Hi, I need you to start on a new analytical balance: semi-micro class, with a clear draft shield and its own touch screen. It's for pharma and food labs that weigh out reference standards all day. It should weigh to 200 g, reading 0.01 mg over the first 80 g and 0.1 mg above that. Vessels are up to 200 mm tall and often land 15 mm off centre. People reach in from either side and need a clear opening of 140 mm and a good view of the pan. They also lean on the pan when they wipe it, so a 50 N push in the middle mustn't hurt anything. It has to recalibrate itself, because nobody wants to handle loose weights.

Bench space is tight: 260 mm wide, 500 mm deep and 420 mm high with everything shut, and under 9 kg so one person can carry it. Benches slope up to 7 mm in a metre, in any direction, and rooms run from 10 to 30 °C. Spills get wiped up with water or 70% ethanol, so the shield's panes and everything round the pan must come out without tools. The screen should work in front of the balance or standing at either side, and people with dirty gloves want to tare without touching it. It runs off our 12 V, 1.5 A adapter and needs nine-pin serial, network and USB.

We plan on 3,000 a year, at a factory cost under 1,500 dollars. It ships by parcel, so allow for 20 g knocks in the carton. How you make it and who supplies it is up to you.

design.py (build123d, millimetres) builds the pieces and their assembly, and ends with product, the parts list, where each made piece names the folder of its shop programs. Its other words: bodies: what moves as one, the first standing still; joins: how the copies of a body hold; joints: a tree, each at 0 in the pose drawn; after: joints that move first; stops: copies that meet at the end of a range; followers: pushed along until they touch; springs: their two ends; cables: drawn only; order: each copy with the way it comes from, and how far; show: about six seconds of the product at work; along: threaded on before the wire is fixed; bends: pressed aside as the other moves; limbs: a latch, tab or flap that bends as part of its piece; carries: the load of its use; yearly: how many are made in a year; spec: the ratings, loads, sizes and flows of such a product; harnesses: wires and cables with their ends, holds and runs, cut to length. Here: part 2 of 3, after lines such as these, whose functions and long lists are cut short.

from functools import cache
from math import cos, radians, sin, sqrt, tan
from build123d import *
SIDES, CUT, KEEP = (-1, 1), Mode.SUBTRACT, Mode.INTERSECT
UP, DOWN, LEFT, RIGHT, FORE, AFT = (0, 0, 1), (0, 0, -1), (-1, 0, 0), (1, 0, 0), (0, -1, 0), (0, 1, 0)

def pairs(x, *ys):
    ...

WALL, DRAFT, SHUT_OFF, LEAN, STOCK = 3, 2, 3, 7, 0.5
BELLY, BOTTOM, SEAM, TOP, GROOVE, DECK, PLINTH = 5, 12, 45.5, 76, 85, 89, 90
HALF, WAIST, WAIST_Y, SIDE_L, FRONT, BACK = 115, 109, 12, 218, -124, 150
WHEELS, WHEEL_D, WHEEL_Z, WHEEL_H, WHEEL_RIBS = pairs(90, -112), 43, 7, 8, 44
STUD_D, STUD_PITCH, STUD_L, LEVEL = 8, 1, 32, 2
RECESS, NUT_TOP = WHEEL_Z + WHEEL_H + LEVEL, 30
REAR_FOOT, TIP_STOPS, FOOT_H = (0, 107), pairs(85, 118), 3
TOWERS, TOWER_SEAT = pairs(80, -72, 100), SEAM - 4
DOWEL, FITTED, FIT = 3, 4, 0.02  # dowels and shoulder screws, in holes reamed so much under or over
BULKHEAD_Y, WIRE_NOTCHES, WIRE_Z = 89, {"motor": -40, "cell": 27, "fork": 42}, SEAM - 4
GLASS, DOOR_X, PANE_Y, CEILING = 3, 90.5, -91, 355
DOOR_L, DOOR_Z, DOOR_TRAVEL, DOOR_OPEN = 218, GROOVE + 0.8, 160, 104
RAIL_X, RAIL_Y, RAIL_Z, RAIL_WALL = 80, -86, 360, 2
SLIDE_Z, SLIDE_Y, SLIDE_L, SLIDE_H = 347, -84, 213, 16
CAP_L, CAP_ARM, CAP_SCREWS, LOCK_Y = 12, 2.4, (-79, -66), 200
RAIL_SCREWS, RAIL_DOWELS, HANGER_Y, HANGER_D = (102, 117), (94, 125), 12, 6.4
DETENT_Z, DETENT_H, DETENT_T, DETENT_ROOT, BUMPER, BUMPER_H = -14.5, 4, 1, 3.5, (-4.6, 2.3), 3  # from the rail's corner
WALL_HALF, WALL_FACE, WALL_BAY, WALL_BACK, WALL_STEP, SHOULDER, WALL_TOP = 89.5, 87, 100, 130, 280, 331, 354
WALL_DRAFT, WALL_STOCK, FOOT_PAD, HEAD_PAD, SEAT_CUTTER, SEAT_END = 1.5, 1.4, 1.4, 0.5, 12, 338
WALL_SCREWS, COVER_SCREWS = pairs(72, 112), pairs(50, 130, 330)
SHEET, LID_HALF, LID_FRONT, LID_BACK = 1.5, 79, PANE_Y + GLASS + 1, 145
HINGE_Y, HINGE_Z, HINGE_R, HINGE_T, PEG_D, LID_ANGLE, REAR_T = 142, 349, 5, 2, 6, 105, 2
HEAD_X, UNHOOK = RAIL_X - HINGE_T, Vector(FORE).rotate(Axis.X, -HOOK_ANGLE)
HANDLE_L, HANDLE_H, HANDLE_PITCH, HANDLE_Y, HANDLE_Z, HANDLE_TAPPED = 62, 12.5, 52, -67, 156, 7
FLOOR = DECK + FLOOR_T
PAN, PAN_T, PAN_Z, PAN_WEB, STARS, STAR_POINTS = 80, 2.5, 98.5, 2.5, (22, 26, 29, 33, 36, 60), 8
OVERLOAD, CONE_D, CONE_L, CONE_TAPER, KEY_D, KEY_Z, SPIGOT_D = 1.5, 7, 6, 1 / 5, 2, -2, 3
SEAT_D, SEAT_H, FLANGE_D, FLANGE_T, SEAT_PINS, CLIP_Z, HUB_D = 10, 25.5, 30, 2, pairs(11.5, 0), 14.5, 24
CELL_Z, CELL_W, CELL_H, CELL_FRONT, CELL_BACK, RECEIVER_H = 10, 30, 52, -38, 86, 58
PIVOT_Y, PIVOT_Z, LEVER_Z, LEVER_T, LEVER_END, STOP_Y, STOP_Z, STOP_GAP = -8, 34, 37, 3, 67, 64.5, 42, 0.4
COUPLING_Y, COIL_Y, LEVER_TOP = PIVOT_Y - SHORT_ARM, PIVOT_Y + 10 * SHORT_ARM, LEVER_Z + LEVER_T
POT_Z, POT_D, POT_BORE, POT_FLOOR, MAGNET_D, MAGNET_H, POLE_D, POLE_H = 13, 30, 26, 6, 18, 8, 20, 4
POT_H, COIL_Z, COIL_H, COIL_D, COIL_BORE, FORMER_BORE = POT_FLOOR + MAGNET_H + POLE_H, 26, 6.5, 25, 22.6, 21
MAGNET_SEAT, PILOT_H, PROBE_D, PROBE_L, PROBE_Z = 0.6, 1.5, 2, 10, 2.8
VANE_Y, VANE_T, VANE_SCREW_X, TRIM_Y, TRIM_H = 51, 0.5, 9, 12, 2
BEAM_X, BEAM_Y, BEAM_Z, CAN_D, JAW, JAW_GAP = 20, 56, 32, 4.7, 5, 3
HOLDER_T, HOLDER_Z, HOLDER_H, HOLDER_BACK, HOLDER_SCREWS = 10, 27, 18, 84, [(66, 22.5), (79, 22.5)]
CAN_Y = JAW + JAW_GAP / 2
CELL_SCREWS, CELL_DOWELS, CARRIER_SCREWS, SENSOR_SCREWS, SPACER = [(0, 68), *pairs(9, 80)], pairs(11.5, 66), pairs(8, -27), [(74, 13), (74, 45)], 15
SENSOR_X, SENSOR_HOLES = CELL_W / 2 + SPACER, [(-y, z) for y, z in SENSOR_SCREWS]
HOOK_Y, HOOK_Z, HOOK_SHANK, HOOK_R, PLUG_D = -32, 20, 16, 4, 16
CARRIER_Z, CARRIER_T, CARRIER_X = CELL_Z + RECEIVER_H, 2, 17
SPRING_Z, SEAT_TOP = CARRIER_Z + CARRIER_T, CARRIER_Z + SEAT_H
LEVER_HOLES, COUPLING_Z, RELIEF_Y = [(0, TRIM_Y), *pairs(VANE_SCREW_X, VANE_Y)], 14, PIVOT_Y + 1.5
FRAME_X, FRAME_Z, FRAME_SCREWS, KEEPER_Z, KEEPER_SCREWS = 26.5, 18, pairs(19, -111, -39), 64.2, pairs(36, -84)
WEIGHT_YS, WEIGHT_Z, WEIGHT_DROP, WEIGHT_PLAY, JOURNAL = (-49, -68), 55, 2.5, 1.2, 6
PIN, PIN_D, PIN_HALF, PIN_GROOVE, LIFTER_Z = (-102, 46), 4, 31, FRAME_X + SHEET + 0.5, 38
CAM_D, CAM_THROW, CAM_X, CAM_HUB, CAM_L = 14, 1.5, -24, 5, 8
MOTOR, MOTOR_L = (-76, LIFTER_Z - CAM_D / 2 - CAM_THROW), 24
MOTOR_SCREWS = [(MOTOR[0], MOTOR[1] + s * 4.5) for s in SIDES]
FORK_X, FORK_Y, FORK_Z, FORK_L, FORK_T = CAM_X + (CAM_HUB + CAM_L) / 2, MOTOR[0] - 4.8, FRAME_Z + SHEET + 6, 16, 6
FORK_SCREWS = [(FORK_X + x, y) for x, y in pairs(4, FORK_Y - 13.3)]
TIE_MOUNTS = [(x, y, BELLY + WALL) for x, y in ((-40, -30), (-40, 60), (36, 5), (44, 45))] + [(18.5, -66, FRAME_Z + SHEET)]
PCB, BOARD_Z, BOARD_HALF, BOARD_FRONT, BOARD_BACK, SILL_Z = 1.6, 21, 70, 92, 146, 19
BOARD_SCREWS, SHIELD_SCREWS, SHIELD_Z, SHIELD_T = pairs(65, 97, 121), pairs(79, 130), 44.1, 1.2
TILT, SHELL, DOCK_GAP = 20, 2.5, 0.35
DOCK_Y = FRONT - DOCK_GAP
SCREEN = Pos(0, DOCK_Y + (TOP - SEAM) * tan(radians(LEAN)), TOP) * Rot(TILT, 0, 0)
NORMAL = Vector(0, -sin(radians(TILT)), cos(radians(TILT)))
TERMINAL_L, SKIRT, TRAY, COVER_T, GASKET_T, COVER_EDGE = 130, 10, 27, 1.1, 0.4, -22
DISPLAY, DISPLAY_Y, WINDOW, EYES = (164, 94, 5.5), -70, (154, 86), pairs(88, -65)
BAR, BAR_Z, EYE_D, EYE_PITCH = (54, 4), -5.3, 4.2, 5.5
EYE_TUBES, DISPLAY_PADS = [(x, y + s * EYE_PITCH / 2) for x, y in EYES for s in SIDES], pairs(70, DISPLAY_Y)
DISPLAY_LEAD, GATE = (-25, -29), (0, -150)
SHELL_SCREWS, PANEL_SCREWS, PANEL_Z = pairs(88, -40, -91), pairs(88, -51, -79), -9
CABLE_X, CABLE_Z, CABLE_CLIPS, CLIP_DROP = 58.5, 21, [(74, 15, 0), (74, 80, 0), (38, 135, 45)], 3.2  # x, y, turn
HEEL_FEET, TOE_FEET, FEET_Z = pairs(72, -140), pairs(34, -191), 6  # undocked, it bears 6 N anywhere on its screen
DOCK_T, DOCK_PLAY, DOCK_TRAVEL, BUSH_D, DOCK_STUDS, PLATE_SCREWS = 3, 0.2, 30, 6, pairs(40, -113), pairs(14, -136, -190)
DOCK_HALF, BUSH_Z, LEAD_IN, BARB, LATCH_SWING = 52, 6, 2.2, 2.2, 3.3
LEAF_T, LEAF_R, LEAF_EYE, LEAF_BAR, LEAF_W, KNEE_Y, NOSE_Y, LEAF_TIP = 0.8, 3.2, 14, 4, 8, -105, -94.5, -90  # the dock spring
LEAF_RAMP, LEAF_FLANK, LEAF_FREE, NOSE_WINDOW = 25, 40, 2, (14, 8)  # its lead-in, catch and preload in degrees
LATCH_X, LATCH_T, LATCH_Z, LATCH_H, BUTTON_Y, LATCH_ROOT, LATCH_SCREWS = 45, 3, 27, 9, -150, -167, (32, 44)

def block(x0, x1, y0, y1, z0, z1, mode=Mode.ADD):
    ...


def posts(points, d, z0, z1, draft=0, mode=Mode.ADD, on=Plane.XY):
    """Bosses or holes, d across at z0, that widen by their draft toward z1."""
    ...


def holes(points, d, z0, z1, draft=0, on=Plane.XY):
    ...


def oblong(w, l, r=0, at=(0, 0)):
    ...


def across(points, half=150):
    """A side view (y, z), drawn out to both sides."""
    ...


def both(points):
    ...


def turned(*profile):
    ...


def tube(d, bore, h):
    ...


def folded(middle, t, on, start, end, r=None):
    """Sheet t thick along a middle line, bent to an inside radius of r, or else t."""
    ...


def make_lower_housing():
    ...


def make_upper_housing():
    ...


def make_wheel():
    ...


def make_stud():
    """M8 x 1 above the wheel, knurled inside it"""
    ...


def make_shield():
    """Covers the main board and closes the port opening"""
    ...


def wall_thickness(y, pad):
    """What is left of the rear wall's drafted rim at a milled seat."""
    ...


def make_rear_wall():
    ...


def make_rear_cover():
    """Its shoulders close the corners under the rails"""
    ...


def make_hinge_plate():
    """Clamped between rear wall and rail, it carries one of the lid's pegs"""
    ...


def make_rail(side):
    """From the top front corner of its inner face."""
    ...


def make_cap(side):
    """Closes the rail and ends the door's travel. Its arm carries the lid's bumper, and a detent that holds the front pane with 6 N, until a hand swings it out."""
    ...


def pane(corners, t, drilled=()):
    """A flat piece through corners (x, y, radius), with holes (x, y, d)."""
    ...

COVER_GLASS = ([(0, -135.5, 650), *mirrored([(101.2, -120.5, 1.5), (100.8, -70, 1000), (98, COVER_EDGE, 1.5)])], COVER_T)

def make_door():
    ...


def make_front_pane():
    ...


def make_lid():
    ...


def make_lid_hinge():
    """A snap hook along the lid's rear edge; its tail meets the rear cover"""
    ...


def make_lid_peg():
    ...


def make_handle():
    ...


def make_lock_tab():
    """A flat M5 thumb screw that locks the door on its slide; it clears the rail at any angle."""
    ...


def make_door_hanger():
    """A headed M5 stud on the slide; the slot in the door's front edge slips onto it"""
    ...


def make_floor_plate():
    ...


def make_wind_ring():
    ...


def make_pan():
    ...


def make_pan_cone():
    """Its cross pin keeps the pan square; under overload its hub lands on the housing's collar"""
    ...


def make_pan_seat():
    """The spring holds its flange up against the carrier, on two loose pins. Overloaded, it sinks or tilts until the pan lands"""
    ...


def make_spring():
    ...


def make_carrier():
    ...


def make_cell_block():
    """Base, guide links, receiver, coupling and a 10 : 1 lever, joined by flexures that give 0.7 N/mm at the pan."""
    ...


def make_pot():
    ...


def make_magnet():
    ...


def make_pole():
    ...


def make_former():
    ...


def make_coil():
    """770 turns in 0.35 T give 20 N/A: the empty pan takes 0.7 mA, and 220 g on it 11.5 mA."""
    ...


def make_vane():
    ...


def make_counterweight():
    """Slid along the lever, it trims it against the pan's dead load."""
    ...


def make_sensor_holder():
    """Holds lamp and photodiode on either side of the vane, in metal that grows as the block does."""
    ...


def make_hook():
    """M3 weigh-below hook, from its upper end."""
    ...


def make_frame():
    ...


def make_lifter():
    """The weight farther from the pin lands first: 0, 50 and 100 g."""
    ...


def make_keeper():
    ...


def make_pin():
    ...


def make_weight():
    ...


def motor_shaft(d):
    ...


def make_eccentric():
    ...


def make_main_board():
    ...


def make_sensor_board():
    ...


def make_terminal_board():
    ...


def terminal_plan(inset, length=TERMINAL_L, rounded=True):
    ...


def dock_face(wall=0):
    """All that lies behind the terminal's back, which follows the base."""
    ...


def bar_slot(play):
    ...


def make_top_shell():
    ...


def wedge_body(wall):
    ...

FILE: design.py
def tray_body(wall):
    inset = SHELL + 0.4 + wall
    with BuildPart() as tray:
        loft([Pos(0, 0, z) * terminal_plan(inset + lean, length, rounded=not wall)
              for z, lean, length in ((2 - SKIRT, 0, TERMINAL_L), (wall / 2 - 12, 0.15, TERMINAL_L), (wall - TRAY, 1, 104 + 0.7 * wall))], ruled=True)
        add(dock_face(wall).moved(SCREEN.inverse()), mode=CUT)
        if wall:
            fillet(tray.edges() - tray.edges().group_by(Axis.Z)[-1], wall / 2)
    return SCREEN * tray.part


@cache
def stand_body(wall):
    """The bottom shell's outside, or what lies a wall inside it: a tray on a wedge."""
    with BuildPart() as body:
        add(wedge_body(wall))
        add(tray_body(wall))
        if not wall:
            fillet(body.edges(Select.NEW).sort_by(SortBy.LENGTH)[-2:], SHELL / 2)  # along the wedge's flanks
    return body.part


def side_openings(side):
    """For a release button and a USB-A socket"""
    with BuildPart() as openings:
        block(side * 60, side * 150, BUTTON_Y - 4.8, BUTTON_Y + 6, LATCH_Z - 0.3, LATCH_Z + LATCH_H + 0.3)
        with Locations(SCREEN * Pos(side * 120, EYES[0][1], -13)):
            Box(60, 16.5, 12)
    return openings.part


def rear_openings():
    """For the cable and the latches"""
    with BuildPart() as openings:
        posts([(CABLE_X, CABLE_Z)], 8, 4 - DOCK_Y, -DOCK_Y - 1, 0.5, on=Plane.XZ)
        for s in SIDES:
            block(s * 26, s * (LATCH_X + LATCH_T + 0.5), DOCK_Y - 4, DOCK_Y + 1, LATCH_Z - 0.5, LATCH_Z + LATCH_H + 0.5)
    return openings.part


def make_bottom_shell():
    seats, heel = [p for x in LATCH_SCREWS for p in pairs(x, LATCH_ROOT)], BOTTOM + 6
    with BuildPart() as shell:
        add(stand_body(0))
        add(stand_body(SHELL), mode=CUT)
        posts(pairs(50, heel), 3.5, -FRONT - (SEAM - heel - 2) * tan(radians(LEAN)), 2 - DOCK_Y, DRAFT, on=Plane.XZ)  # heels
        posts(seats, 6, LATCH_Z, BOTTOM + 1, 0.7)
        holes(seats, 2.3, LATCH_Z, BOTTOM + SHELL, -0.55)
        posts(PLATE_SCREWS, 6.5, BOTTOM + 9, BOTTOM + 1, 1)
        holes(PLATE_SCREWS, 2.3, BOTTOM, BOTTOM + 7.2, -0.55)
        holes([tuple((SCREEN * Pos(x, y, SHELL / 2 - TRAY)).position)[:2] for x, y in SHELL_SCREWS], 4.1, 0, SEAM)
        add([rear_openings(), side_openings(-1), side_openings(1)], mode=CUT)
    return shell.part


def make_cover_glass():
    return pane(*COVER_GLASS)


def make_gasket():
    """Black adhesive film that bonds the cover glass to shell and display"""
    with BuildPart() as gasket:
        add(pane(COVER_GLASS[0], GASKET_T))
        with BuildSketch(), Locations(*EYES):
            SlotCenterToCenter(EYE_PITCH, EYE_D, rotation=90)
        extrude(amount=GASKET_T, mode=CUT)
        extrude(oblong(*WINDOW, at=(0, DISPLAY_Y))(0), GASKET_T, mode=CUT)
    return gasket.part


def make_light_bar():
    y, z = 12 - TERMINAL_L, BAR_Z
    with BuildPart() as bar:
        add(bar_slot(0))
        extrude(terminal_plan(-0.4), SKIRT, dir=DOWN, mode=KEEP)
        add(across([(y, z), (y, z + 5), (y - 5, z + 5)]), mode=CUT)  # mirror face over the LED
    return bar.part


CATCH_Y = FRONT + WALL + (SEAM - LATCH_Z) * tan(radians(LEAN)) + 0.6
LEAF_Z = BUSH_Z - LEAF_T / 2
NOSE_Z = LEAF_Z + (NOSE_Y - KNEE_Y) * tan(radians(LEAF_RAMP))
LEAF = [(FRONT, LEAF_Z), (KNEE_Y, LEAF_Z), (NOSE_Y, NOSE_Z), (LEAF_TIP, NOSE_Z - (LEAF_TIP - NOSE_Y) * tan(radians(LEAF_FLANK)))]
FLANK_Y = NOSE_Y + (NOSE_Z - BOTTOM + DOCK_T) / tan(radians(LEAF_FLANK)) + LEAF_T / 2 / sin(radians(LEAF_FLANK))


def make_dock_plate():
    """Carries the terminal: its slots hang on two studs, and its tail bears up against the base"""
    with BuildPart() as plate:
        with BuildSketch() as sketch:
            Polygon(*both([(32, -202), (DOCK_HALF, -165), (DOCK_HALF, -88)]), align=None)
            with Locations(*[(x, y + DOCK_TRAVEL - 1) for x, y in DOCK_STUDS]):
                SlotCenterToCenter(2 * DOCK_TRAVEL, BUSH_D + 0.5, rotation=90, mode=CUT)
            fillet(sketch.vertices().group_by(Axis.Y)[0] + sketch.vertices().group_by(Axis.Y)[-1], 4)
        extrude(amount=DOCK_T, dir=UP)
        holes(PLATE_SCREWS, 3.4, 0, DOCK_T)
        holes([GATE], 10, 0, DOCK_T)  # clears the stub of the shell's sprue
        extrude(oblong(*NOSE_WINDOW, DOCK_T / 2, (0, FLANK_Y - NOSE_WINDOW[1] / 2))(0), DOCK_T, mode=CUT)  # for the dock spring's nose
    return plate.part


def leaf_blank(tip, t):
    """A torsion bar between two eyes, with a tongue that ends at tip"""
    x, y = DOCK_STUDS[1]
    with BuildPart() as blank:
        with BuildSketch(Plane.XY.offset(BUSH_Z - LEAF_T)) as sketch:
            with Locations((0, y)):
                Rectangle(2 * x, LEAF_BAR)
                Rectangle(LEAF_W, tip - y, align=(Align.CENTER, Align.MIN))
            with Locations(*DOCK_STUDS):
                Rectangle(LEAF_EYE, LEAF_EYE)
            fillet(sketch.vertices(), 1)
        extrude(amount=t)
        holes(DOCK_STUDS, 4.5, 0, BOTTOM)
    return blank.part


def make_dock_spring():
    """Clamped under the bushes. Its nose catches in the dock plate and holds the unlatched terminal home against 7 N"""
    with BuildPart() as spring:
        add(folded(LEAF, LEAF_T, Plane.YZ, -DOCK_HALF, DOCK_HALF, LEAF_R))
        add(leaf_blank(0, BUSH_H), mode=KEEP)
    return spring.part


BUSH_H, BUSH_SEAT = BOTTOM - BUSH_Z, BOTTOM - BUSH_Z - DOCK_T - DOCK_PLAY
BUSH = [(BUSH_D / 2, BUSH_H), (BUSH_D / 2, BUSH_SEAT), (5.5, BUSH_SEAT), (10, BUSH_SEAT - LEAD_IN), (10, 0)]


def make_dock_bush():
    """Its coned head lifts the dock plate into place"""
    return turned(*BUSH, (2.1, 0), (2.1, BUSH_H))


def make_latch():
    """A spring arm with a button; its barb catches behind the base's front wall, and takes over 3 N to free"""
    x, eyes = LATCH_X + LATCH_T, [(screw, LATCH_ROOT) for screw in LATCH_SCREWS]
    with BuildPart() as latch:
        with BuildSketch():
            Polygon((LATCH_SCREWS[0], LATCH_ROOT - 1.5), (x, LATCH_ROOT - 1.5), (x, BUTTON_Y - 1.5), (75, BUTTON_Y - 1.5), (73, BUTTON_Y - 4), (76.5, BUTTON_Y - 4),
                    (82, BUTTON_Y + 3.5), (78.5, BUTTON_Y + 3.5), (77, BUTTON_Y + 1.5), (x, BUTTON_Y + 1.5), (x, CATCH_Y), (x + BARB, CATCH_Y), (x + BARB, CATCH_Y + 1),
                    (x - 1, CATCH_Y + 6), (LATCH_X, CATCH_Y + 6), (LATCH_X, LATCH_ROOT + 1.5), (LATCH_SCREWS[0], LATCH_ROOT + 1.5), align=None)
        extrude(amount=LATCH_H / 2, dir=UP, taper=0.6)
        posts(eyes, 8.4, 0, LATCH_H / 2, -0.6)
        holes(eyes, 3.2, 0, LATCH_H / 2, 0.6)
        mirror(about=Plane.XY)
    return latch.part


# ---- Bought parts

def screw(d, length, head, high, top):
    """A screw with a socket in its head; top is the head's diameter at its crown."""
    with BuildPart() as piece:
        add(turned((0, -length), (0.38 * d, -length), (d / 2, 0.12 * d - length), (d / 2, 0), (head / 2, 0), (head / 2, 0.4 * high), (top / 2, high), (0, high)))
        with BuildSketch(Plane.XY.offset(high)):
            RegularPolygon(0.38 * d, 6)
        extrude(amount=-0.6 * high, mode=CUT)
    return piece.part


def boxes(*sizes):
    with BuildPart() as piece:
        for size in sizes:
            block(*size)
    return piece.part


def make_slide(inner):
    """A miniature ball slide, from its mounting face and its middle; without its balls and stops"""
    half, high, wide = SLIDE_L / 2, SLIDE_H / 2, DOOR_X - RAIL_X - RAIL_WALL
    with BuildPart() as slide:
        if inner:
            block(4.3, 6.4, -half, half, 1.55 - high, high - 1.55)
            block(6.4, wide, -half, half, 3 - high, high - 3)
            holes([(y + PANE_Y - SLIDE_Y - half, 0) for y in (HANGER_Y, LOCK_Y)], 5, 0, wide, on=Plane.YZ)
        else:
            block(0, 7.7, -half, half, -high, high)
            block(4.2, 6.45, -half, half, 1.5 - high, high - 1.5, CUT)
            block(6, wide, -half, half, 2.8 - high, high - 2.8, CUT)
            holes([(y - SLIDE_Y - half, 0) for y in CAP_SCREWS + RAIL_SCREWS], 3, 0, 5, on=Plane.YZ)
    return slide.part


def make_motor():
    with BuildPart() as motor:
        block(-6, 6, -5, 5, -MOTOR_L, 0)
        holes([(0, 0)], 3.06, 0, -4)
        holes([(z - MOTOR[1], 0) for y, z in MOTOR_SCREWS], 1.6, 0, -3.5)
    return motor.part


def make_motor_shaft():
    with BuildPart() as shaft:
        add(motor_shaft(3))
        posts([(0, 0)], 3, -4, 2)
    return shaft.part


def make_fork():
    with BuildPart() as fork:
        block(-6.7, 6.7, -FORK_L, 0, 0, FORK_T)
        block(-3, 3, -6, 0, 0, FORK_T, CUT)
        holes([(x - FORK_X, y - FORK_Y) for x, y in FORK_SCREWS], 3.2, 0, FORK_T)
    return fork.part


def make_clip(groove, d, t):
    with BuildPart() as clip:
        add(tube(d, groove, t))
        block(-0.42 * groove, 0.42 * groove, -d, 0, 0, t, CUT)
    return clip.part


def dowel(d, length):
    return turned((0, 0), (0.4 * d, 0), (d / 2, d / 10), (d / 2, length - d / 10), (0.4 * d, length), (0, length))


def make_fitted_screw():
    with BuildPart() as fitted:
        add(screw(3, 8, 6, 3, 5.9))
        posts([(0, 0)], FITTED, 0, -4)
    return fitted.part


def make_display():
    """Its face is bonded to the cover glass all over, through the film's window."""
    with BuildPart() as display:
        extrude(oblong(*DISPLAY[:2])(0), -DISPLAY[2])
        extrude(oblong(*WINDOW)(0.3), GASKET_T)
    return display.part


def make_cable_clip():
    with BuildPart() as clip:
        block(-5, 5, -5, 5, -1, 0)
        posts([(0, -CLIP_DROP)], 6, -3, 3, on=Plane.XZ)
        holes([(0, -CLIP_DROP)], 3.8, -3, 3, on=Plane.XZ)
        block(-1.4, 1.4, -3, 3, -2 * CLIP_DROP, -CLIP_DROP, CUT)
    return clip.part


def foot(d, h):
    return turned((0, -h), (0.42 * d, -h), (d / 2, 0), (0, 0))


def make_nut():
    with BuildPart() as nut:
        with BuildSketch():
            RegularPolygon(2.75, 6, major_radius=False)
            Circle(1.5, mode=CUT)
        extrude(amount=2.4)
    return nut.part


def at(point, way=UP, x=None):
    return Plane(point, x_dir=x, z_dir=way).location


def on_z(points, z, way=UP):
    return [at((x, y, z), way) for x, y in points]


def on_x(points, x, way):
    return [at((x, y, z), way, AFT) for y, z in points]


CELL = Pos(0, 0, CELL_Z)
SLID = {-1: DOOR_OPEN, 1: 0}
PAN_HEAD, CAP_HEAD, BUTTON_HEAD = (5.6, 2.4, 3.2), (5.5, 3, 5.4), (5.7, 1.65, 3)
SCREWS = {  # standard name, sizes, places
    "Cell screw": ("ISO7380 M4x12", (4, 12, 7.6, 2.2, 4), on_z(CELL_SCREWS, BELLY - 0.8, DOWN)),
    "Housing screw": ("ISO4762 M4x12", (4, 12, 7, 4, 6.9), on_z(TOWERS, TOWER_SEAT, DOWN)),
    "Wall screw": ("ISO4762 M4x10", (4, 10, 7, 4, 6.9), on_z(WALL_SCREWS, PLINTH + wall_thickness(WALL_SCREWS[0][1], FOOT_PAD))),
    "Dock screw": ("ISO7380 M4x16", (4, 16, 7.6, 2.2, 4), on_z(DOCK_STUDS, BUSH_Z - LEAF_T, DOWN)),
    "Rail screw": ("ISO4762 M3x10", (3, 10, *CAP_HEAD), [at((s * (HEAD_X - wall_thickness(y, HEAD_PAD)), y, SLIDE_Z), (-s, 0, 0)) for s in SIDES for y in RAIL_SCREWS]),
    "Cap screw": ("ISO7380 M3x8", (3, 8, *BUTTON_HEAD), [at((s * (RAIL_X - CAP_ARM), y, SLIDE_Z), (-s, 0, 0)) for s in SIDES for y in CAP_SCREWS]),
    "Peg screw": ("ISO7380 M3x8", (3, 8, *BUTTON_HEAD), [at((s * RAIL_X, HINGE_Y, HINGE_Z), (s, 0, 0)) for s in SIDES]),
    "Cover screw": ("ISO7045 M3x6", (3, 6, *PAN_HEAD), [at((x, WALL_BACK + REAR_T, z), AFT) for x, z in COVER_SCREWS]),
    "Board screw": ("ISO7045 M3x6", (3, 6, *PAN_HEAD), on_z(BOARD_SCREWS, BOARD_Z + PCB)),
    "Shield screw": ("ISO7045 M3x6", (3, 6, *PAN_HEAD), on_z(SHIELD_SCREWS, SHIELD_Z + SHIELD_T)),
    "Frame screw": ("ISO7045 M3x6", (3, 6, *PAN_HEAD), on_z(FRAME_SCREWS, FRAME_Z + SHEET)),
    "Keeper screw": ("ISO7045 M3x6", (3, 6, *PAN_HEAD), on_z(KEEPER_SCREWS, KEEPER_Z + SHEET)),
    "Vane screw": ("ISO7380 M3x6", (3, 6, *BUTTON_HEAD), on_z(LEVER_HOLES[1:], CELL_Z + LEVER_TOP + VANE_T)),
    "Trim screw": ("ISO7380 M3x8", (3, 8, *BUTTON_HEAD), on_z(LEVER_HOLES[:1], CELL_Z + LEVER_TOP + TRIM_H)),
    "Holder screw": ("ISO7380 M3x16", (3, 16, *BUTTON_HEAD), [CELL * p for p in on_x(HOLDER_SCREWS, CELL_W / 2 + HOLDER_T, RIGHT)]),
    "Sensor screw": ("ISO7045 M3x20", (3, 20, *PAN_HEAD), [CELL * p for p in on_x(SENSOR_SCREWS, SENSOR_X + PCB, RIGHT)]),
    "Motor screw": ("ISO4762 M1.6x3", (1.6, 3, 3, 1.6, 2.9), on_x(MOTOR_SCREWS, -FRAME_X, RIGHT)),
    "Fork screw": ("ISO7380 M3x16", (3, 16, *BUTTON_HEAD), on_z(FORK_SCREWS, FRAME_Z, DOWN)),
    "Panel screw": ("TAPPING 2.9x8", (2.9, 8, *PAN_HEAD), [SCREEN * p for p in on_z(PANEL_SCREWS, PANEL_Z - PCB, DOWN)]),
    "Shell screw": ("TAPPING 2.9x9.5", (2.9, 9.5, *PAN_HEAD), [SCREEN * p for p in on_z(SHELL_SCREWS, -TRAY, DOWN)]),
    "Plate screw": ("TAPPING 2.9x9.5", (2.9, 9.5, *PAN_HEAD), on_z(PLATE_SCREWS, BOTTOM - DOCK_T, DOWN)),
    "Latch screw": ("TAPPING 2.9x16", (2.9, 16, *PAN_HEAD), on_z([(s * x, LATCH_ROOT) for s in SIDES for x in LATCH_SCREWS], LATCH_Z + LATCH_H)),
}


def screws(name):
    piece = screw(*SCREWS[name][1])
    return [place * piece for place in SCREWS[name][2]]


if __name__ == "__main__":
    wheel, stud, door, handle, tab, weight, latch, clip = make_wheel(), make_stud(), make_door(), make_handle(), make_lock_tab(), make_weight(), make_latch(), make_clip(3.2, 7, 0.6)
    track, runner, nut, washer = make_slide(False), make_slide(True), make_nut(), tube(9, 4.3, 0.8)
    fitted, hanger, cable_clip = make_fitted_screw(), make_door_hanger(), make_cable_clip()
    can = turned((0, -JAW), (CAN_D / 2, -JAW), (CAN_D / 2, 0), (2.7, 0), (2.7, 0.5), (0, 0.5))  # TO-18
    thumb_screw = turned((0, -10), (1.5, -10), (1.5, 0), (5, 0), (5, 2), (3.5, 2), (3, 6), (0, 6))
    tie_mount = boxes((-6, 6, -6, 6, 0, 1.5), (-2, 2, -3, 3, 1.5, 4), (-2, 2, -1.6, 1.6, 1.5, 3, CUT))
    handles = [at((s * (DOOR_X + GLASS), HANDLE_Y + SLID[s], HANDLE_Z), (s, 0, 0), UP) for s in SIDES] + [Pos(0, HANDLE_Y, CEILING + GLASS)]
    slides = {s: Pos(s * (RAIL_X + RAIL_WALL), SLIDE_Y + SLIDE_L / 2, SLIDE_Z) * Rot(0, 90 - 90 * s, 0) for s in SIDES}
    drive = at((-FRAME_X - SHEET, *MOTOR), RIGHT, AFT)
    assembly = Compound(children=[
        Location() * make_lower_housing(),  # Lower housing-1
        Location() * make_upper_housing(),  # Upper housing-1
        *[Pos(x, y, WHEEL_Z) * wheel for x, y in WHEELS],  # Levelling wheel
        *[Pos(x, y) * stud for x, y in WHEELS],  # Foot stud
        Pos(*REAR_FOOT, FOOT_H) * foot(10, FOOT_H),  # Rear foot-1
        Pos(0, HOOK_Y, BELLY) * turned((0, -1.2), (10, -1.2), (10, 0), (PLUG_D / 2 + 0.2, 0), (PLUG_D / 2 + 0.4, WALL), (0, WALL)),  # Hook plug-1
        *[Pos(place) * tie_mount for place in TIE_MOUNTS],  # Tie mount
        Pos(0, 0, BOARD_Z) * make_main_board(),  # Main board-1
        Location() * make_shield(),  # Board shield-1
        Location() * make_rear_wall(),  # Rear wall-1
        Location() * make_rear_cover(),  # Rear cover-1
        *[at((x, 0, 0), RIGHT, AFT) * make_hinge_plate() for x in (-RAIL_X, HEAD_X)],  # Hinge plate
        *[at((s * HEAD_X, HINGE_Y, HINGE_Z), (-s, 0, 0)) * make_lid_peg() for s in SIDES],  # Lid peg
        *[at((s * (RAIL_X + RAIL_WALL - 0.1), y, SLIDE_Z), (-s, 0, 0)) * dowel(DOWEL, 8) for s in SIDES for y in RAIL_DOWELS],  # Rail dowel
        Pos(-RAIL_X, RAIL_Y, RAIL_Z) * make_rail(-1),  # Left rail-1
        Pos(RAIL_X, RAIL_Y, RAIL_Z) * make_rail(1),  # Right rail-1
        Pos(-RAIL_X, RAIL_Y, RAIL_Z) * make_cap(-1),  # Left cap-1
        Pos(RAIL_X, RAIL_Y, RAIL_Z) * make_cap(1),  # Right cap-1
        *[place * foot(6, BUMPER_H) for place in on_z(pairs(RAIL_X + BUMPER[0], RAIL_Y + BUMPER[1]), CEILING - BUMPER_H, DOWN)],  # Lid bumper
        *[slides[s] * track for s in SIDES],  # Slide track
        *[Pos(0, SLID[s]) * slides[s] * runner for s in SIDES],  # Slide runner
        *[at((s * (DOOR_X + GLASS / 2) - GLASS / 2, PANE_Y + SLID[s], DOOR_Z), RIGHT, AFT) * door for s in SIDES],  # Side door
        *[at((s * (DOOR_X + GLASS), PANE_Y + SLID[s] + LOCK_Y, SLIDE_Z), (s, 0, 0), (0, s, 0)) * tab for s in SIDES],  # Lock tab
        *[at((s * (DOOR_X + GLASS), PANE_Y + SLID[s] + HANGER_Y, SLIDE_Z), (s, 0, 0)) * hanger for s in SIDES],  # Door hanger
        at((0, PANE_Y + GLASS, GROOVE), FORE, RIGHT) * make_front_pane(),  # Front pane-1
        Pos(0, 0, CEILING) * make_lid(),  # Lid-1
        Pos(0, HINGE_Y, HINGE_Z) * make_lid_hinge(),  # Lid hinge-1
        *[place * handle for place in handles],  # Handle
        *[place * at((s * HANDLE_PITCH / 2, 0, -GLASS), DOWN) * tube(10, 3.2, 1) for place in handles for s in SIDES],  # Handle washer
        *[place * at((s * HANDLE_PITCH / 2, 0, -GLASS - 1), DOWN) * thumb_screw for place in handles for s in SIDES],  # Handle screw
        Pos(0, 0, DECK) * make_floor_plate(),  # Floor plate-1
        Pos(0, 0, FLOOR) * make_wind_ring(),  # Wind ring-1
        Pos(0, 0, PAN_Z) * make_pan(),  # Pan-1
        Pos(0, 0, SEAT_TOP) * make_pan_cone(),  # Pan cone-1
        at((-SEAT_D / 2, 0, SEAT_TOP + KEY_Z), RIGHT) * dowel(KEY_D, SEAT_D),  # Cone pin-1
        Pos(0, 0, CARRIER_Z) * make_pan_seat(),  # Pan seat-1
        *[place * dowel(DOWEL, 6) for place in on_z(SEAT_PINS, SPRING_Z, DOWN)],  # Seat pin
        Pos(0, 0, SPRING_Z) * make_spring(),  # Overload spring-1
        Pos(0, 0, CARRIER_Z + CLIP_Z) * make_clip(8, 16, 1),  # Seat clip-1
        *[place * dowel(DOWEL, 10) for place in on_z(CELL_DOWELS, BELLY)],  # Cell dowel
        Location() * make_carrier(),  # Pan carrier-1
        CELL * make_cell_block(),  # Cell block-1
        CELL * Pos(0, COIL_Y, POT_Z) * make_pot(),  # Magnet pot-1
        CELL * Pos(0, COIL_Y, POT_Z + POT_FLOOR) * make_magnet(),  # Magnet-1
        CELL * Pos(0, COIL_Y, POT_Z + POT_H - POLE_H) * make_pole(),  # Pole plate-1
        CELL * Pos(0, COIL_Y, COIL_Z) * make_former(),  # Coil former-1
        CELL * Pos(0, COIL_Y, COIL_Z) * make_coil(),  # Coil-1
        CELL * Pos(0, VANE_Y, LEVER_TOP) * make_vane(),  # Vane-1
        CELL * Pos(0, TRIM_Y, LEVER_TOP) * make_counterweight(),  # Counterweight-1
        *[CELL * place * nut for place in on_z(LEVER_HOLES, LEVER_Z, DOWN)],  # Lever nut
        CELL * Pos(0, STOP_Y, LEVER_TOP + STOP_GAP + 16) * turned((0, -16), (1.15, -16), (1.5, -15.6), (1.5, 0), (0, 0)),  # Stop screw-1
        CELL * Pos(0, HOOK_Y, HOOK_Z + 5) * make_hook(),  # Hook-1
        *[CELL * place * nut for place in (Pos(0, STOP_Y, CELL_H), at((0, HOOK_Y, HOOK_Z), DOWN))],  # Lock nut
        CELL * at((SENSOR_X + PCB, 0, 0), LEFT, FORE) * make_sensor_board(),  # Sensor board-1
        CELL * make_sensor_holder(),  # Sensor holder-1
        CELL * at((BEAM_X, BEAM_Y - CAN_Y, BEAM_Z), FORE) * can,  # Null LED-1
        CELL * at((BEAM_X, BEAM_Y + CAN_Y, BEAM_Z), AFT) * can,
        CELL * at((POT_D / 2, COIL_Y, POT_Z + PROBE_Z), LEFT) * tube(PROBE_D, 0, PROBE_L),  # Thermistor-1
        *[CELL * place * tube(6, 3.2, SPACER) for place in on_x(SENSOR_SCREWS, CELL_W / 2, RIGHT)],  # Spacer
        Location() * make_frame(),  # Calibration frame-1
        Location() * make_lifter(),  # Lifter-1
        Pos(0, 0, KEEPER_Z) * make_keeper(),  # Weight keeper-1
        at((0, *PIN), RIGHT) * make_pin(),  # Lifter pin-1
        *[at((s * FRAME_X, *PIN), (-s, 0, 0)) * washer for s in SIDES],  # Pin washer
        *[at((s * (PIN_GROOVE + 0.05), *PIN), (s, 0, 0), (0, s, 0)) * clip for s in SIDES],  # Pin clip

        *[at((0, y, WEIGHT_Z), RIGHT) * weight for y in WEIGHT_YS],  # Calibration weight
        drive * Rot(0, 0, 90) * make_motor(),  # Gear motor-1
        drive * make_motor_shaft(),  # Motor shaft-1
        at((CAM_X, *MOTOR), RIGHT, AFT) * make_eccentric(),  # Eccentric-1
        Pos(FORK_X, FORK_Y, FORK_Z) * make_fork(),  # Position fork-1
        *[Pos(x, y, FRAME_Z + SHEET) * tube(6, 3.2, FORK_Z - FRAME_Z - SHEET) for x, y in FORK_SCREWS],  # Fork spacer
        *[place * nut for place in on_z(FORK_SCREWS, FORK_Z + FORK_T)],  # Fork nut
        *[place * nut for place in on_z(KEEPER_SCREWS, KEEPER_Z - SHEET, DOWN)],  # Keeper nut
        SCREEN * make_top_shell(),  # Top shell-1
        Location() * make_bottom_shell(),  # Bottom shell-1
        SCREEN * Pos(0, 0, -COVER_T) * make_cover_glass(),  # Cover glass-1
        SCREEN * Pos(0, 0, -COVER_T - GASKET_T) * make_gasket(),  # Bonding film-1
        SCREEN * Pos(0, DISPLAY_Y, -COVER_T - GASKET_T) * make_display(),  # Display-1
        *[SCREEN * place * foot(10, 2) for place in on_z(DISPLAY_PADS, PANEL_Z, DOWN)],  # Display pad
        SCREEN * make_light_bar(),  # Light bar-1
        SCREEN * Pos(0, 0, PANEL_Z) * Rot(0, 180, 0) * make_terminal_board(),  # Terminal board-1
        *[Pos(0, 0, LATCH_Z + LATCH_H / 2) * Rot(0, 90 - 90 * s, 0) * latch for s in SIDES],  # Dock latch
        at((CABLE_X, DOCK_Y - SHELL - 0.3, CABLE_Z), AFT) * turned((1.8, -1.8), (5.5, -1.8), (5.5, -0.3), (4.3, -0.3), (4.3, 4.5), (1.8, 4.5)),  # Cable grommet-1
        *[Pos(x, y, BOTTOM) * Rot(0, 0, turn) * cable_clip for x, y, turn in CABLE_CLIPS],  # Cable clip
        *[place * foot(12, BOTTOM - FEET_Z) for place in on_z(HEEL_FEET, BOTTOM)],  # Heel foot
        *[place * foot(6, BOTTOM - DOCK_T - FEET_Z) for place in on_z(TOE_FEET, BOTTOM - DOCK_T)],  # Toe foot
        Pos(0, 0, BOTTOM - DOCK_T) * make_dock_plate(),  # Dock plate-1
        *[Pos(x, y, BUSH_Z) * make_dock_bush() for x, y in DOCK_STUDS],  # Dock bush
        Location() * make_dock_spring(),  # Dock spring-1
        *[Pos(x, y, BELLY - 0.8) * washer for x, y in CELL_SCREWS],  # Cell washer
        *screws("Cell screw"),  # Cell screw
        *screws("Housing screw"),  # Housing screw
        *screws("Wall screw"),  # Wall screw
        *screws("Rail screw"),  # Rail screw
        *screws("Cap screw"),  # Cap screw
        *screws("Cover screw"),  # Cover screw
        *screws("Board screw"),  # Board screw
        *screws("Shield screw"),  # Shield screw
        *screws("Frame screw"),  # Frame screw
        *screws("Keeper screw"),  # Keeper screw
        *[place * fitted for place in on_z(CARRIER_SCREWS, SPRING_Z)],  # Carrier screw
        CELL * at((0, COIL_Y, POT_Z - LEVER_T), DOWN) * fitted,  # Pot screw-1
        CELL * Pos(0, COIL_Y, LEVER_TOP) * fitted,  # Coil screw-1
        *screws("Trim screw"),  # Trim screw
        *screws("Holder screw"),  # Holder screw
        *screws("Vane screw"),  # Vane screw
        *screws("Sensor screw"),  # Sensor screw
        *screws("Motor screw"),  # Motor screw
        *screws("Fork screw"),  # Fork screw
        *screws("Peg screw"),  # Peg screw
        *screws("Dock screw"),  # Dock screw
        *screws("Plate screw"),  # Plate screw
        *screws("Panel screw"),  # Panel screw
        *screws("Shell screw"),  # Shell screw
        *screws("Latch screw"),  # Latch screw
    ])


def copies(name, count=None):
    return [f"{name}-{k + 1}" for k in range(count or len(SCREWS[name][2]))]


def put(what, way=None, travel=30, **more):
    step = {"put": what if isinstance(what, list) else copies(what) if what in SCREWS else [what], **more}
    return {**step, "from": way, "travel": travel} if way else step


def group(name, *steps):
    return {"group": name, "steps": list(steps)}


def thread(male, d, pitch, start, end):
    return {"male": male, "d": d, "pitch": pitch, "from": start, "to": end}


def joint(name, kind, point, axis, limits=None, on="frame", **more):
    return {"name": name, "type": kind, "on": on, "moves": name, "at": point, "axis": axis, **({"range": limits} if limits else {}), **more}


def socket(board_name, ref, **more):
    return {"board": f"{board_name} board-1", "ref": ref, **more}


def ties(d, *mounts, **more):
    return {f"tie {n}": {"tie": f"Tie mount-{n}", "at": Vector(TIE_MOUNTS[n - 1]) + (0, 0, 4 + d / 2), "along": AFT, **more} for n in mounts}


def sealed(name, d, **more):
    """Silicone holds a bundle in its notch of the bulkhead, and closes it."""
    return {"notch": {"by": "glue", "on": "Lower housing-1", "at": [WIRE_NOTCHES[name], BULKHEAD_Y, WIRE_Z + d / 2], "along": AFT, **more}}


def leads(name, ref, size, nets, point, out, row, length):
    """A part of the cell, soldered to the sensor board by its own leads."""
    return {"name": f"{name} leads", "after": "Sensor screw-2", "runs": [["pads", length, "part"]], "wires": wires("pads", "part", size, 0.012, nets),
            "ends": {"pads": socket("Sensor", ref), "part": {"on": f"{name}-1", "by": "lead", "at": (CELL * Pos(point)).position, "out": out, "row": row}}}


def wires(start, end, size, amps, nets):
    """Pin to pin, in the order of the nets."""
    return [[net, f"{start}.{k}", f"{end}.{k}", f"{size} {COLOURS[k - 1]}", amps] for k, net in enumerate(nets.split(), 1)]


def act(name, moves, grip, point, by, *curve):
    return {"act": name, "joint": moves, "from": curve[0][0], "to": curve[-1][0], "grip": grip, "at": point, "hold": "Lower housing-1", "by": by, "curve": curve, "source": "worked"}


COLOURS = ["red", "black", "yellow", "green", "blue", "grey", "orange", "white"]
CAST, STAINLESS, TURNED, FLOAT, IRON = "aluminium A380", "stainless steel 304", "stainless steel 303", "soda-lime glass", "free-cutting steel 11SMnPb30"
WHITE, SILVER, IVORY = "#ebebe9 paint", "#cfd0d2 paint", "#ebebe9 plastic"
MADE = {
    "Lower housing": (CAST, SILVER), "Upper housing": (CAST, WHITE), "Levelling wheel": ("ABS", "#a80f12 plastic"), "Foot stud": (TURNED, "stainless steel"),
    "Main board": ("FR4", "green plastic"), "Board shield": ("galvanised steel DX51D", "zinc steel"), "Rear wall": (CAST, WHITE), "Rear cover": ("steel DC01", WHITE),
    "Left rail": ("aluminium 6063-T6", SILVER), "Right rail": ("aluminium 6063-T6", SILVER), "Left cap": ("ABS", "#b4b4b4 plastic"), "Right cap": ("ABS", "#b4b4b4 plastic"),
    "Side door": (FLOAT, "clear"), "Front pane": (FLOAT, "clear"), "Lid": (FLOAT, "clear"), "Lid hinge": ("PC", IVORY),
    "Lock tab": ("PA6-GF30", "grey plastic"), "Handle": ("ABS", "chrome"), "Floor plate": ("stainless steel 316", "stainless steel"), "Wind ring": ("zinc", "chrome"),
    "Pan": ("stainless steel 316", "stainless steel"), "Pan cone": ("stainless steel 316", "stainless steel"), "Pan seat": (TURNED, "stainless steel"),
    "Door hanger": ("PA6-GF30", "grey plastic"), "Overload spring": (STAINLESS, "stainless steel"), "Pan carrier": ("aluminium 5052-H32", "aluminium"),
    "Cell block": ("aluminium 7075-T6", "aluminium"), "Magnet pot": (IRON, "nickel"), "Magnet": ("magnet SmCo", "nickel"), "Pole plate": (IRON, "nickel"),
    "Coil former": ("aluminium 6061-T6", "aluminium"), "Coil": ("copper winding", "copper"), "Vane": ("aluminium 5052-H32", "aluminium"),
    "Counterweight": ("brass C260", "brass"), "Sensor holder": ("aluminium 6061-T6", "aluminium"), "Hook": (STAINLESS, "stainless steel"), "Sensor board": ("FR4", "green plastic"),
    "Calibration frame": (STAINLESS, "stainless steel"), "Lifter": ("aluminium 5052-H32", "aluminium"), "Weight keeper": ("aluminium 5052-H32", "aluminium"),
    "Lifter pin": (TURNED, "stainless steel"), "Calibration weight": ("stainless steel 316", "stainless steel"), "Eccentric": ("acetal (POM)", "black plastic"),
    "Top shell": ("ABS", IVORY), "Bottom shell": ("ABS", "#cfd0d2 plastic"), "Cover glass": (FLOAT, "clear"), "Bonding film": ("PET", "black plastic"),
    "Light bar": ("PC", "#fbfbff plastic"), "Terminal board": ("FR4", "green plastic"), "Dock latch": ("acetal (POM)", "grey plastic"),
    "Dock plate": (STAINLESS, "stainless steel"), "Dock bush": ("brass C360", "brass"), "Hinge plate": (STAINLESS, "stainless steel"), "Lid peg": (TURNED, "stainless steel"),
    "Dock spring": ("stainless spring steel 301", "stainless steel"),
}
BALL_SLIDE, GEAR_MOTOR = "miniature ball slide 16 x 213, 160 travel, with end stops and disconnect", "N20 gear motor 12 V 0.5 W 15 rpm"
BOUGHT = {
    "Rear foot": {"bought": "FOOT 10x3"}, "Stop screw": {"bought": "ISO4026 M3x16"}, "Seat clip": {"bought": "DIN6799 8"}, "Pin clip": {"bought": "DIN6799 3.2"},
    **{f"{use} washer": {"bought": "ISO7089 M4"} for use in ("Cell", "Pin")}, **{f"{use} nut": {"bought": "ISO4032 M3"} for use in ("Lock", "Fork", "Keeper", "Lever")},
    "Heel foot": {"bought": "FOOT 12x6"}, "Toe foot": {"bought": "FOOT 6x3"}, "Lid bumper": {"bought": "FOOT 6x3", "finish": "#e6e6e6 plastic"}, "Display pad": {"bought": "FOOT 10x2"},
    "Cone pin": {"bought": "ISO2338 2x10", "material": STAINLESS}, "Seat pin": {"bought": "ISO2338 3x6", "material": STAINLESS},
    "Rail dowel": {"bought": "ISO2338 3x8"}, "Cell dowel": {"bought": "ISO2338 3x10"},
    **{f"{use} screw": {"bought": "shoulder screw 4 x 4, M3 x 4, hex socket", "material": "stainless steel 316", "finish": "stainless steel", "grams": 1.2,
                        "threads": [thread(True, 3, 0.5, (0, 0, -4), (0, 0, -8))]} for use in ("Coil", "Pot", "Carrier")},
    "Cable clip": {"bought": "adhesive snap-in cable clip 10 x 10 for 4 mm", "material": "PA6", "finish": "white plastic", "grams": 0.3},
    "Fork spacer": {"bought": "spacer 6 x 3.2 x 6", "material": "PA6", "finish": "white plastic", "grams": 0.2},
    "Hook plug": {"bought": "blanking plug 16", "material": "rubber", "finish": "black rubber", "grams": 1},
    "Tie mount": {"bought": "adhesive cable tie mount 12 x 12", "material": "PA6", "finish": "white plastic", "grams": 0.3},
    "Cable grommet": {"bought": "strain relief grommet 8 x 4", "material": "rubber", "finish": "black rubber", "grams": 0.4},
    "Spacer": {"bought": "spacer 6 x 3.2 x 15", "material": "aluminium", "finish": "aluminium", "grams": 0.8},
    "Handle washer": {"bought": "nylon washer 3.2 x 10 x 1", "material": "PA6", "finish": "#e6e6e6 plastic", "grams": 0.1},
    "Handle screw": {"bought": "clear thumb screw M3x10", "material": "PC", "finish": "#e6e6e6 plastic", "grams": 0.5, "threads": [thread(True, 3, 0.5, (0, 0, 0), (0, 0, -10))]},
    "Slide track": {"bought": BALL_SLIDE, "material": "steel", "finish": "zinc steel", "grams": 60,
                    "threads": [thread(False, 3, 0.5, *[(x, y - SLIDE_Y - SLIDE_L / 2, 0) for x in (0, 4.2)]) for y in CAP_SCREWS + RAIL_SCREWS]},
    "Slide runner": {"bought": BALL_SLIDE, "material": "steel", "finish": "zinc steel", "grams": 40,
                     "threads": [thread(False, 5, 0.8, *[(x, y + PANE_Y - SLIDE_Y - SLIDE_L / 2, 0) for x in (8.5, 4.3)]) for y in (HANGER_Y, LOCK_Y)]},
    "Gear motor": {"bought": GEAR_MOTOR, "material": "steel", "finish": "steel", "grams": 9, "threads": [thread(False, 1.6, 0.35, (s * 4.5, 0, 0), (s * 4.5, 0, -3.5)) for s in SIDES]},
    "Motor shaft": {"bought": GEAR_MOTOR, "material": "steel", "finish": "steel", "grams": 1},
    "Position fork": {"bought": "fork photo sensor 13.4 x 16 x 6, gap 6, 5 V 15 mA, NPN, with leads", "material": "PBT-GF30", "finish": "black plastic", "grams": 2},
    "Null LED": {"bought": "infrared LED, TO-18, 1.3 V 10 mA, with leads", "material": "steel", "finish": "nickel", "grams": 0.3},
    "Photodiode": {"bought": "two-element photodiode, TO-18, common cathode, with leads", "material": "steel", "finish": "nickel", "grams": 0.3},
    "Thermistor": {"bought": "NTC thermistor probe 10k, 2 x 10, with leads", "material": "stainless steel", "finish": "stainless steel", "grams": 0.2},
    "Display": {"bought": "7 inch touch display 800 x 480 with SPI controller and LED backlight, 5 V 2.5 W", "material": "glass", "finish": "#f6f6fa plastic", "grams": 170},
}
HANDS = ((1, "left", -1), (2, "right", 1))
DOORS = {f"{hand} door": [f"Side door-{n}", f"Slide runner-{n}", f"Handle-{n}", f"Lock tab-{n}", f"Door hanger-{n}",
                          *[f"{p}-{2 * n - k}" for p in ("Handle screw", "Handle washer") for k in (0, 1)]] for n, hand, s in HANDS}
LEVER_SWING = 0.3  # degrees, to the stop screw and to the ledge

product = {
    "name": "Semi-micro analytical balance",
    "yearly": 3000,
    "pieces": {**{name: {"folder": name.lower().replace(" ", "_"), "material": material, "finish": finish} for name, (material, finish) in MADE.items()},
               **BOUGHT, **{name: {"bought": row[0]} for name, row in SCREWS.items()}},
    "bodies": {
        "frame": ["Lower housing-1"],
        **DOORS,
        **{f"{hand} foot": [f"Foot stud-{n}", f"Levelling wheel-{n}"] for n, hand, s in HANDS},
        "lid": ["Lid-1", "Lid hinge-1", "Handle-3", "Handle washer-5", "Handle washer-6", "Handle screw-5", "Handle screw-6"],
        "overload": ["Pan seat-1", "Seat clip-1"], "pan": ["Pan-1", "Pan cone-1", "Cone pin-1"], "ring": ["Wind ring-1"], "floor": ["Floor plate-1"],
        "calibrate": ["Motor shaft-1", "Eccentric-1"], "lifter": ["Lifter-1"],
        **{f"weight {n}": [f"Calibration weight-{n}"] for n in (1, 2)},
        "terminal": ["Bottom shell-1", "Top shell-1", "Cover glass-1", "Bonding film-1", "Display-1", "Light bar-1", "Terminal board-1", "Cable grommet-1",
                     "Dock plate-1", *copies("Plate screw"), *copies("Dock latch", 2), *copies("Panel screw"), *copies("Shell screw"), *copies("Latch screw"),
                     *copies("Heel foot", 2), *copies("Toe foot", 2), *copies("Display pad", 2)],
    },
    "joins": [
        *[[f"Levelling wheel-{n}", f"Foot stud-{n}", "overmould"] for n in (1, 2)],
        *[[part, "Lower housing-1", "glue"] for part in ["Rear foot-1", *copies("Tie mount", 4), *copies("Cable clip", 3)]], ["Tie mount-5", "Calibration frame-1", "glue"],
        ["Hook plug-1", "Lower housing-1", "press"], ["Lid hinge-1", "Lid-1", "glue"],
        *[join for n, hand, s in HANDS for join in (["Front pane-1", f"{hand.title()} cap-1", "snap"], [f"Lid bumper-{n}", f"{hand.title()} cap-1", "glue"],
                                                    ["Lid hinge-1", f"Lid peg-{n}", "snap"], [f"Seat pin-{n}", "Pan carrier-1", "press"],
                                                    [f"Cell dowel-{n}", "Lower housing-1", "press"], [f"Display pad-{n}", "Terminal board-1", "glue"],
                                                    [f"Heel foot-{n}", "Bottom shell-1", "glue"], [f"Toe foot-{n}", "Dock plate-1", "glue"])],
        *[[pin, "Rear wall-1", "press"] for pin in copies("Rail dowel", 4)],
        ["Pan cone-1", "Pan-1", "weld"], ["Cone pin-1", "Pan cone-1", "press"], ["Eccentric-1", "Motor shaft-1", "press"],
        ["Magnet-1", "Magnet pot-1", "glue"], ["Pole plate-1", "Magnet-1", "glue"], ["Coil-1", "Coil former-1", "glue"], ["Thermistor-1", "Magnet pot-1", "glue"],
        ["Null LED-1", "Sensor holder-1", "glue"], ["Photodiode-1", "Sensor holder-1", "glue"], ["Display-1", "Cover glass-1", "glue"],
        *[["Bonding film-1", part, "glue"] for part in ("Top shell-1", "Cover glass-1", "Display-1")],
        ["Light bar-1", "Top shell-1", "glue"], ["Cable grommet-1", "Bottom shell-1", "press"],
    ],
    "joints": [
        *[joint(f"{hand} door", "slide", (s * (DOOR_X - 4), WALL_BAY, SLIDE_Z), AFT, [-SLID[s], DOOR_TRAVEL - SLID[s]]) for n, hand, s in HANDS],
        *[joint(f"{hand} foot", "screw", (*WHEELS[n - 1], NUT_TOP - 5), UP, [360 * (RECESS - STUD_L) / STUD_PITCH, 360 * LEVEL],
                pitch=STUD_PITCH, lifted=True, comes_out=True) for n, hand, s in HANDS],
        joint("lid", "hinge", (0, HINGE_Y, HINGE_Z), LEFT, [0, LID_ANGLE], holds_by="hand"),  # its weight holds it shut, and past upright on its stop
        joint("overload", "slide", (0, 0, SPRING_Z), UP, [-OVERLOAD, 0]),  # pushed off centre, the seat tilts up to 2 degrees on its flange instead
        # Once lifted, pan and ring leave through a door, and the floor plate tilted through it
        joint("pan", "slide", (0, 0, FLOOR), UP, [0, 40], on="overload", lifts_off=True, comes_out=True, after={"right door": DOOR_TRAVEL}),
        joint("ring", "slide", (0, 0, FLOOR), UP, [0, 20], lifts_off=True, comes_out=True, after={"right door": DOOR_TRAVEL, "pan": 40}),
        joint("floor", "slide", (0, 0, FLOOR), UP, [0, 15], lifts_off=True, comes_out=True, after={"right door": DOOR_TRAVEL, "pan": 40, "ring": 20}),
        joint("calibrate", "hinge", (-FRAME_X - 3, *MOTOR), RIGHT, holds_by=["Gear motor-1", "Motor shaft-1"]),  # by its gearing, parked at dead centre
        joint("lifter", "hinge", (0, *PIN), RIGHT, [-7, 0]),  # the eccentric's stroke; a knock can lift it 1 degree more, and the weights also roll
        *[joint(f"weight {n + 1}", "slide", (0, y, WEIGHT_Z), UP, [-WEIGHT_DROP, WEIGHT_PLAY]) for n, y in enumerate(WEIGHT_YS)],
        joint("terminal", "slide", (0, FRONT, BOTTOM - DOCK_T / 2), FORE, [0, DOCK_TRAVEL], comes_out=True, after={"left latch": LATCH_SWING, "right latch": LATCH_SWING}),
    ],
    "limbs": [
        {"name": "lever", "of": "Cell block-1", "box": [[-CELL_W, COUPLING_Y - 2.5, LEVER_Z - STOP_GAP / 2], [CELL_W, LEVER_END + 0.5, LEVER_TOP + 0.5]],
         "at": [0, PIVOT_Y, CELL_Z + PIVOT_Z], "axis": RIGHT, "range": [-LEVER_SWING, LEVER_SWING],
         "with": ["Coil former-1", "Coil-1", "Coil screw-1", "Vane-1", "Counterweight-1", "Trim screw-1", *copies("Vane screw"), *copies("Lever nut", 3)]},
        *[{"name": f"{hand} latch", "of": f"Dock latch-{n}", "box": [[0, LATCH_ROOT + 5, -LATCH_H], [HALF, 0, LATCH_H]],
           "at": [s * (LATCH_X + LATCH_T / 2), LATCH_ROOT + 5, LATCH_Z], "axis": [0, 0, s], "range": [0, LATCH_SWING]} for n, hand, s in HANDS],
    ],
    "stops": [
        *[{"joint": f"{hand} door", "at": -SLID[s], "between": [f"Side door-{n}", f"{hand.title()} cap-1"]} for n, hand, s in HANDS],
        *[{"joint": f"{hand} foot", "at": 360 * LEVEL, "between": [f"Levelling wheel-{n}", "Lower housing-1"]} for n, hand, s in HANDS],
        *[{"joint": f"weight {n}", "at": z, "between": [f"Calibration weight-{n}", other]} for n in (1, 2) for z, other in ((-WEIGHT_DROP, "Pan carrier-1"), (WEIGHT_PLAY, "Weight keeper-1"))],
        {"joint": "lid", "at": 0, "between": ["Lid-1", "Lid bumper-1"]}, {"joint": "lid", "at": LID_ANGLE, "between": ["Lid hinge-1", "Rear cover-1"]},
        {"joint": "overload", "at": 0, "between": ["Pan seat-1", "Pan carrier-1"]}, {"joint": "overload", "at": -OVERLOAD, "between": ["Pan cone-1", "Upper housing-1"]},
        {"joint": "terminal", "at": 0, "between": ["Bottom shell-1", "Lower housing-1"]},
    ],
    "followers": [
        {"joint": "lifter", "between": ["Lifter-1", "Eccentric-1"], "toward": -1},
        *[{"joint": f"weight {n}", "between": [f"Calibration weight-{n}", "Lifter-1"], "toward": -1} for n in (1, 2)],
    ],
    "bends": [["Dock spring-1", "Dock plate-1"]],
    "springs": [{"copy": "Overload spring-1", "from": ["frame", [0, 0, SPRING_Z]], "to": ["overload", [0, 0, CARRIER_Z + CLIP_Z]]}],
    "order": [
        group("magnet", put("Magnet pot-1"), put("Magnet-1", UP), put("Pole plate-1", UP), put("Thermistor-1", RIGHT)),
        group("coil", put("Coil former-1"), put("Coil-1", in_place="wound")),
        group("carrier", put("Pan carrier-1"), put(copies("Seat pin", 2), UP), put("Pan seat-1", DOWN), put("Overload spring-1", UP), put("Seat clip-1", AFT)),
        group("hook", put("Hook-1"), put("Lock nut-2", UP)),
        group("sensor", put("Sensor holder-1"), put("Null LED-1", FORE), put("Photodiode-1", AFT)),
        group("cell", put("Cell block-1"), put("Vane-1", RIGHT), put("Counterweight-1", LEFT), put("Vane screw", UP), put("Trim screw", UP),
              put(copies("Lever nut", 3), path=[[0, 0, -5], [40, 0, 0]]), put(["@magnet", "@coil"], LEFT, 40), put("Pot screw-1", DOWN), put("Coil screw-1", UP),
              put("Stop screw-1", UP), put("Lock nut-1", UP), put("@hook", DOWN),
              put("@sensor", RIGHT), put("Holder screw", RIGHT), put(copies("Spacer", 2), RIGHT), put("Sensor board-1", RIGHT), put("Sensor screw", RIGHT),
              put("@carrier", UP, 40), put(copies("Carrier screw", 2), UP)),
        group("calibration", put("Calibration frame-1"), put(["Gear motor-1", "Motor shaft-1"], LEFT), put("Motor screw", path=[[15, 0, 0], [0, 0, 50]]),
              put("Eccentric-1", path=[[15, 0, 0], [0, 0, 50]]), put([*copies("Fork spacer", 2), "Tie mount-5"], UP, 50), put("Position fork-1", UP, 50),
              put("Fork screw", DOWN), put(copies("Fork nut", 2), UP, 50),
              put("Lifter-1", UP), put(copies("Pin washer", 2), UP), put("Lifter pin-1", RIGHT, 80), put(copies("Pin clip", 2), path=[[0, 0, 8], [0, -25, 0]])),
        put("Lower housing-1"),
        *[step for n, hand, s in HANDS for step in (group(f"{hand} foot", put(f"Foot stud-{n}"), put(f"Levelling wheel-{n}", DOWN)), put(f"@{hand} foot", DOWN))],
        put(["Rear foot-1", "Hook plug-1", *copies("Cable clip", 3)], DOWN), put(copies("Tie mount", 4) + copies("Cell dowel", 2), UP, 50),
        put(copies("Dock bush", 2), DOWN), put("Dock spring-1", DOWN), put("Dock screw", DOWN),
        put("@calibration", UP, 50), put("Frame screw", UP, 60),
        put("@cell", UP, 70), put(copies("Cell washer", 3), DOWN), put("Cell screw", DOWN),
        put(copies("Calibration weight", 2), UP, 50), put("Weight keeper-1", UP), put("Keeper screw", UP),
        *[put(f"Keeper nut-{n}", path=[[0, 0, -6], [15 * s, 0, 0], [0, 0, 30]]) for n, hand, s in HANDS],
        put("Main board-1", UP, 80), put("Board screw", UP, 80), put("Board shield-1", path=[[0, 8, 0], [0, 0, 80]]), put("Shield screw", UP, 60),
        group("panel", put("Terminal board-1"), put(copies("Display pad", 2), NORMAL)),
        group("screen", put("Top shell-1"), put("Light bar-1", NORMAL.cross(Vector(LEFT))), put("Bonding film-1", NORMAL), put("Cover glass-1", NORMAL),
              put("Display-1", -NORMAL, 40), put("@panel", -NORMAL, 40), put("Panel screw", -NORMAL)),
        group("terminal", put("Bottom shell-1"), put("Cable grommet-1", path=[[0, -12, 0], [0, 0, 50]]), put("Dock plate-1", DOWN), put("Plate screw", DOWN),
              put(copies("Heel foot", 2) + copies("Toe foot", 2), DOWN), *[put(f"Dock latch-{n}", path=[[-18 * s, 0, 0], [0, -15, 0], [0, 0, 50]]) for n, hand, s in HANDS],
              put("Latch screw", UP, 50), put("@screen", NORMAL, 50), put("Shell screw", -NORMAL, 50)),
        put("@terminal", FORE, 40),
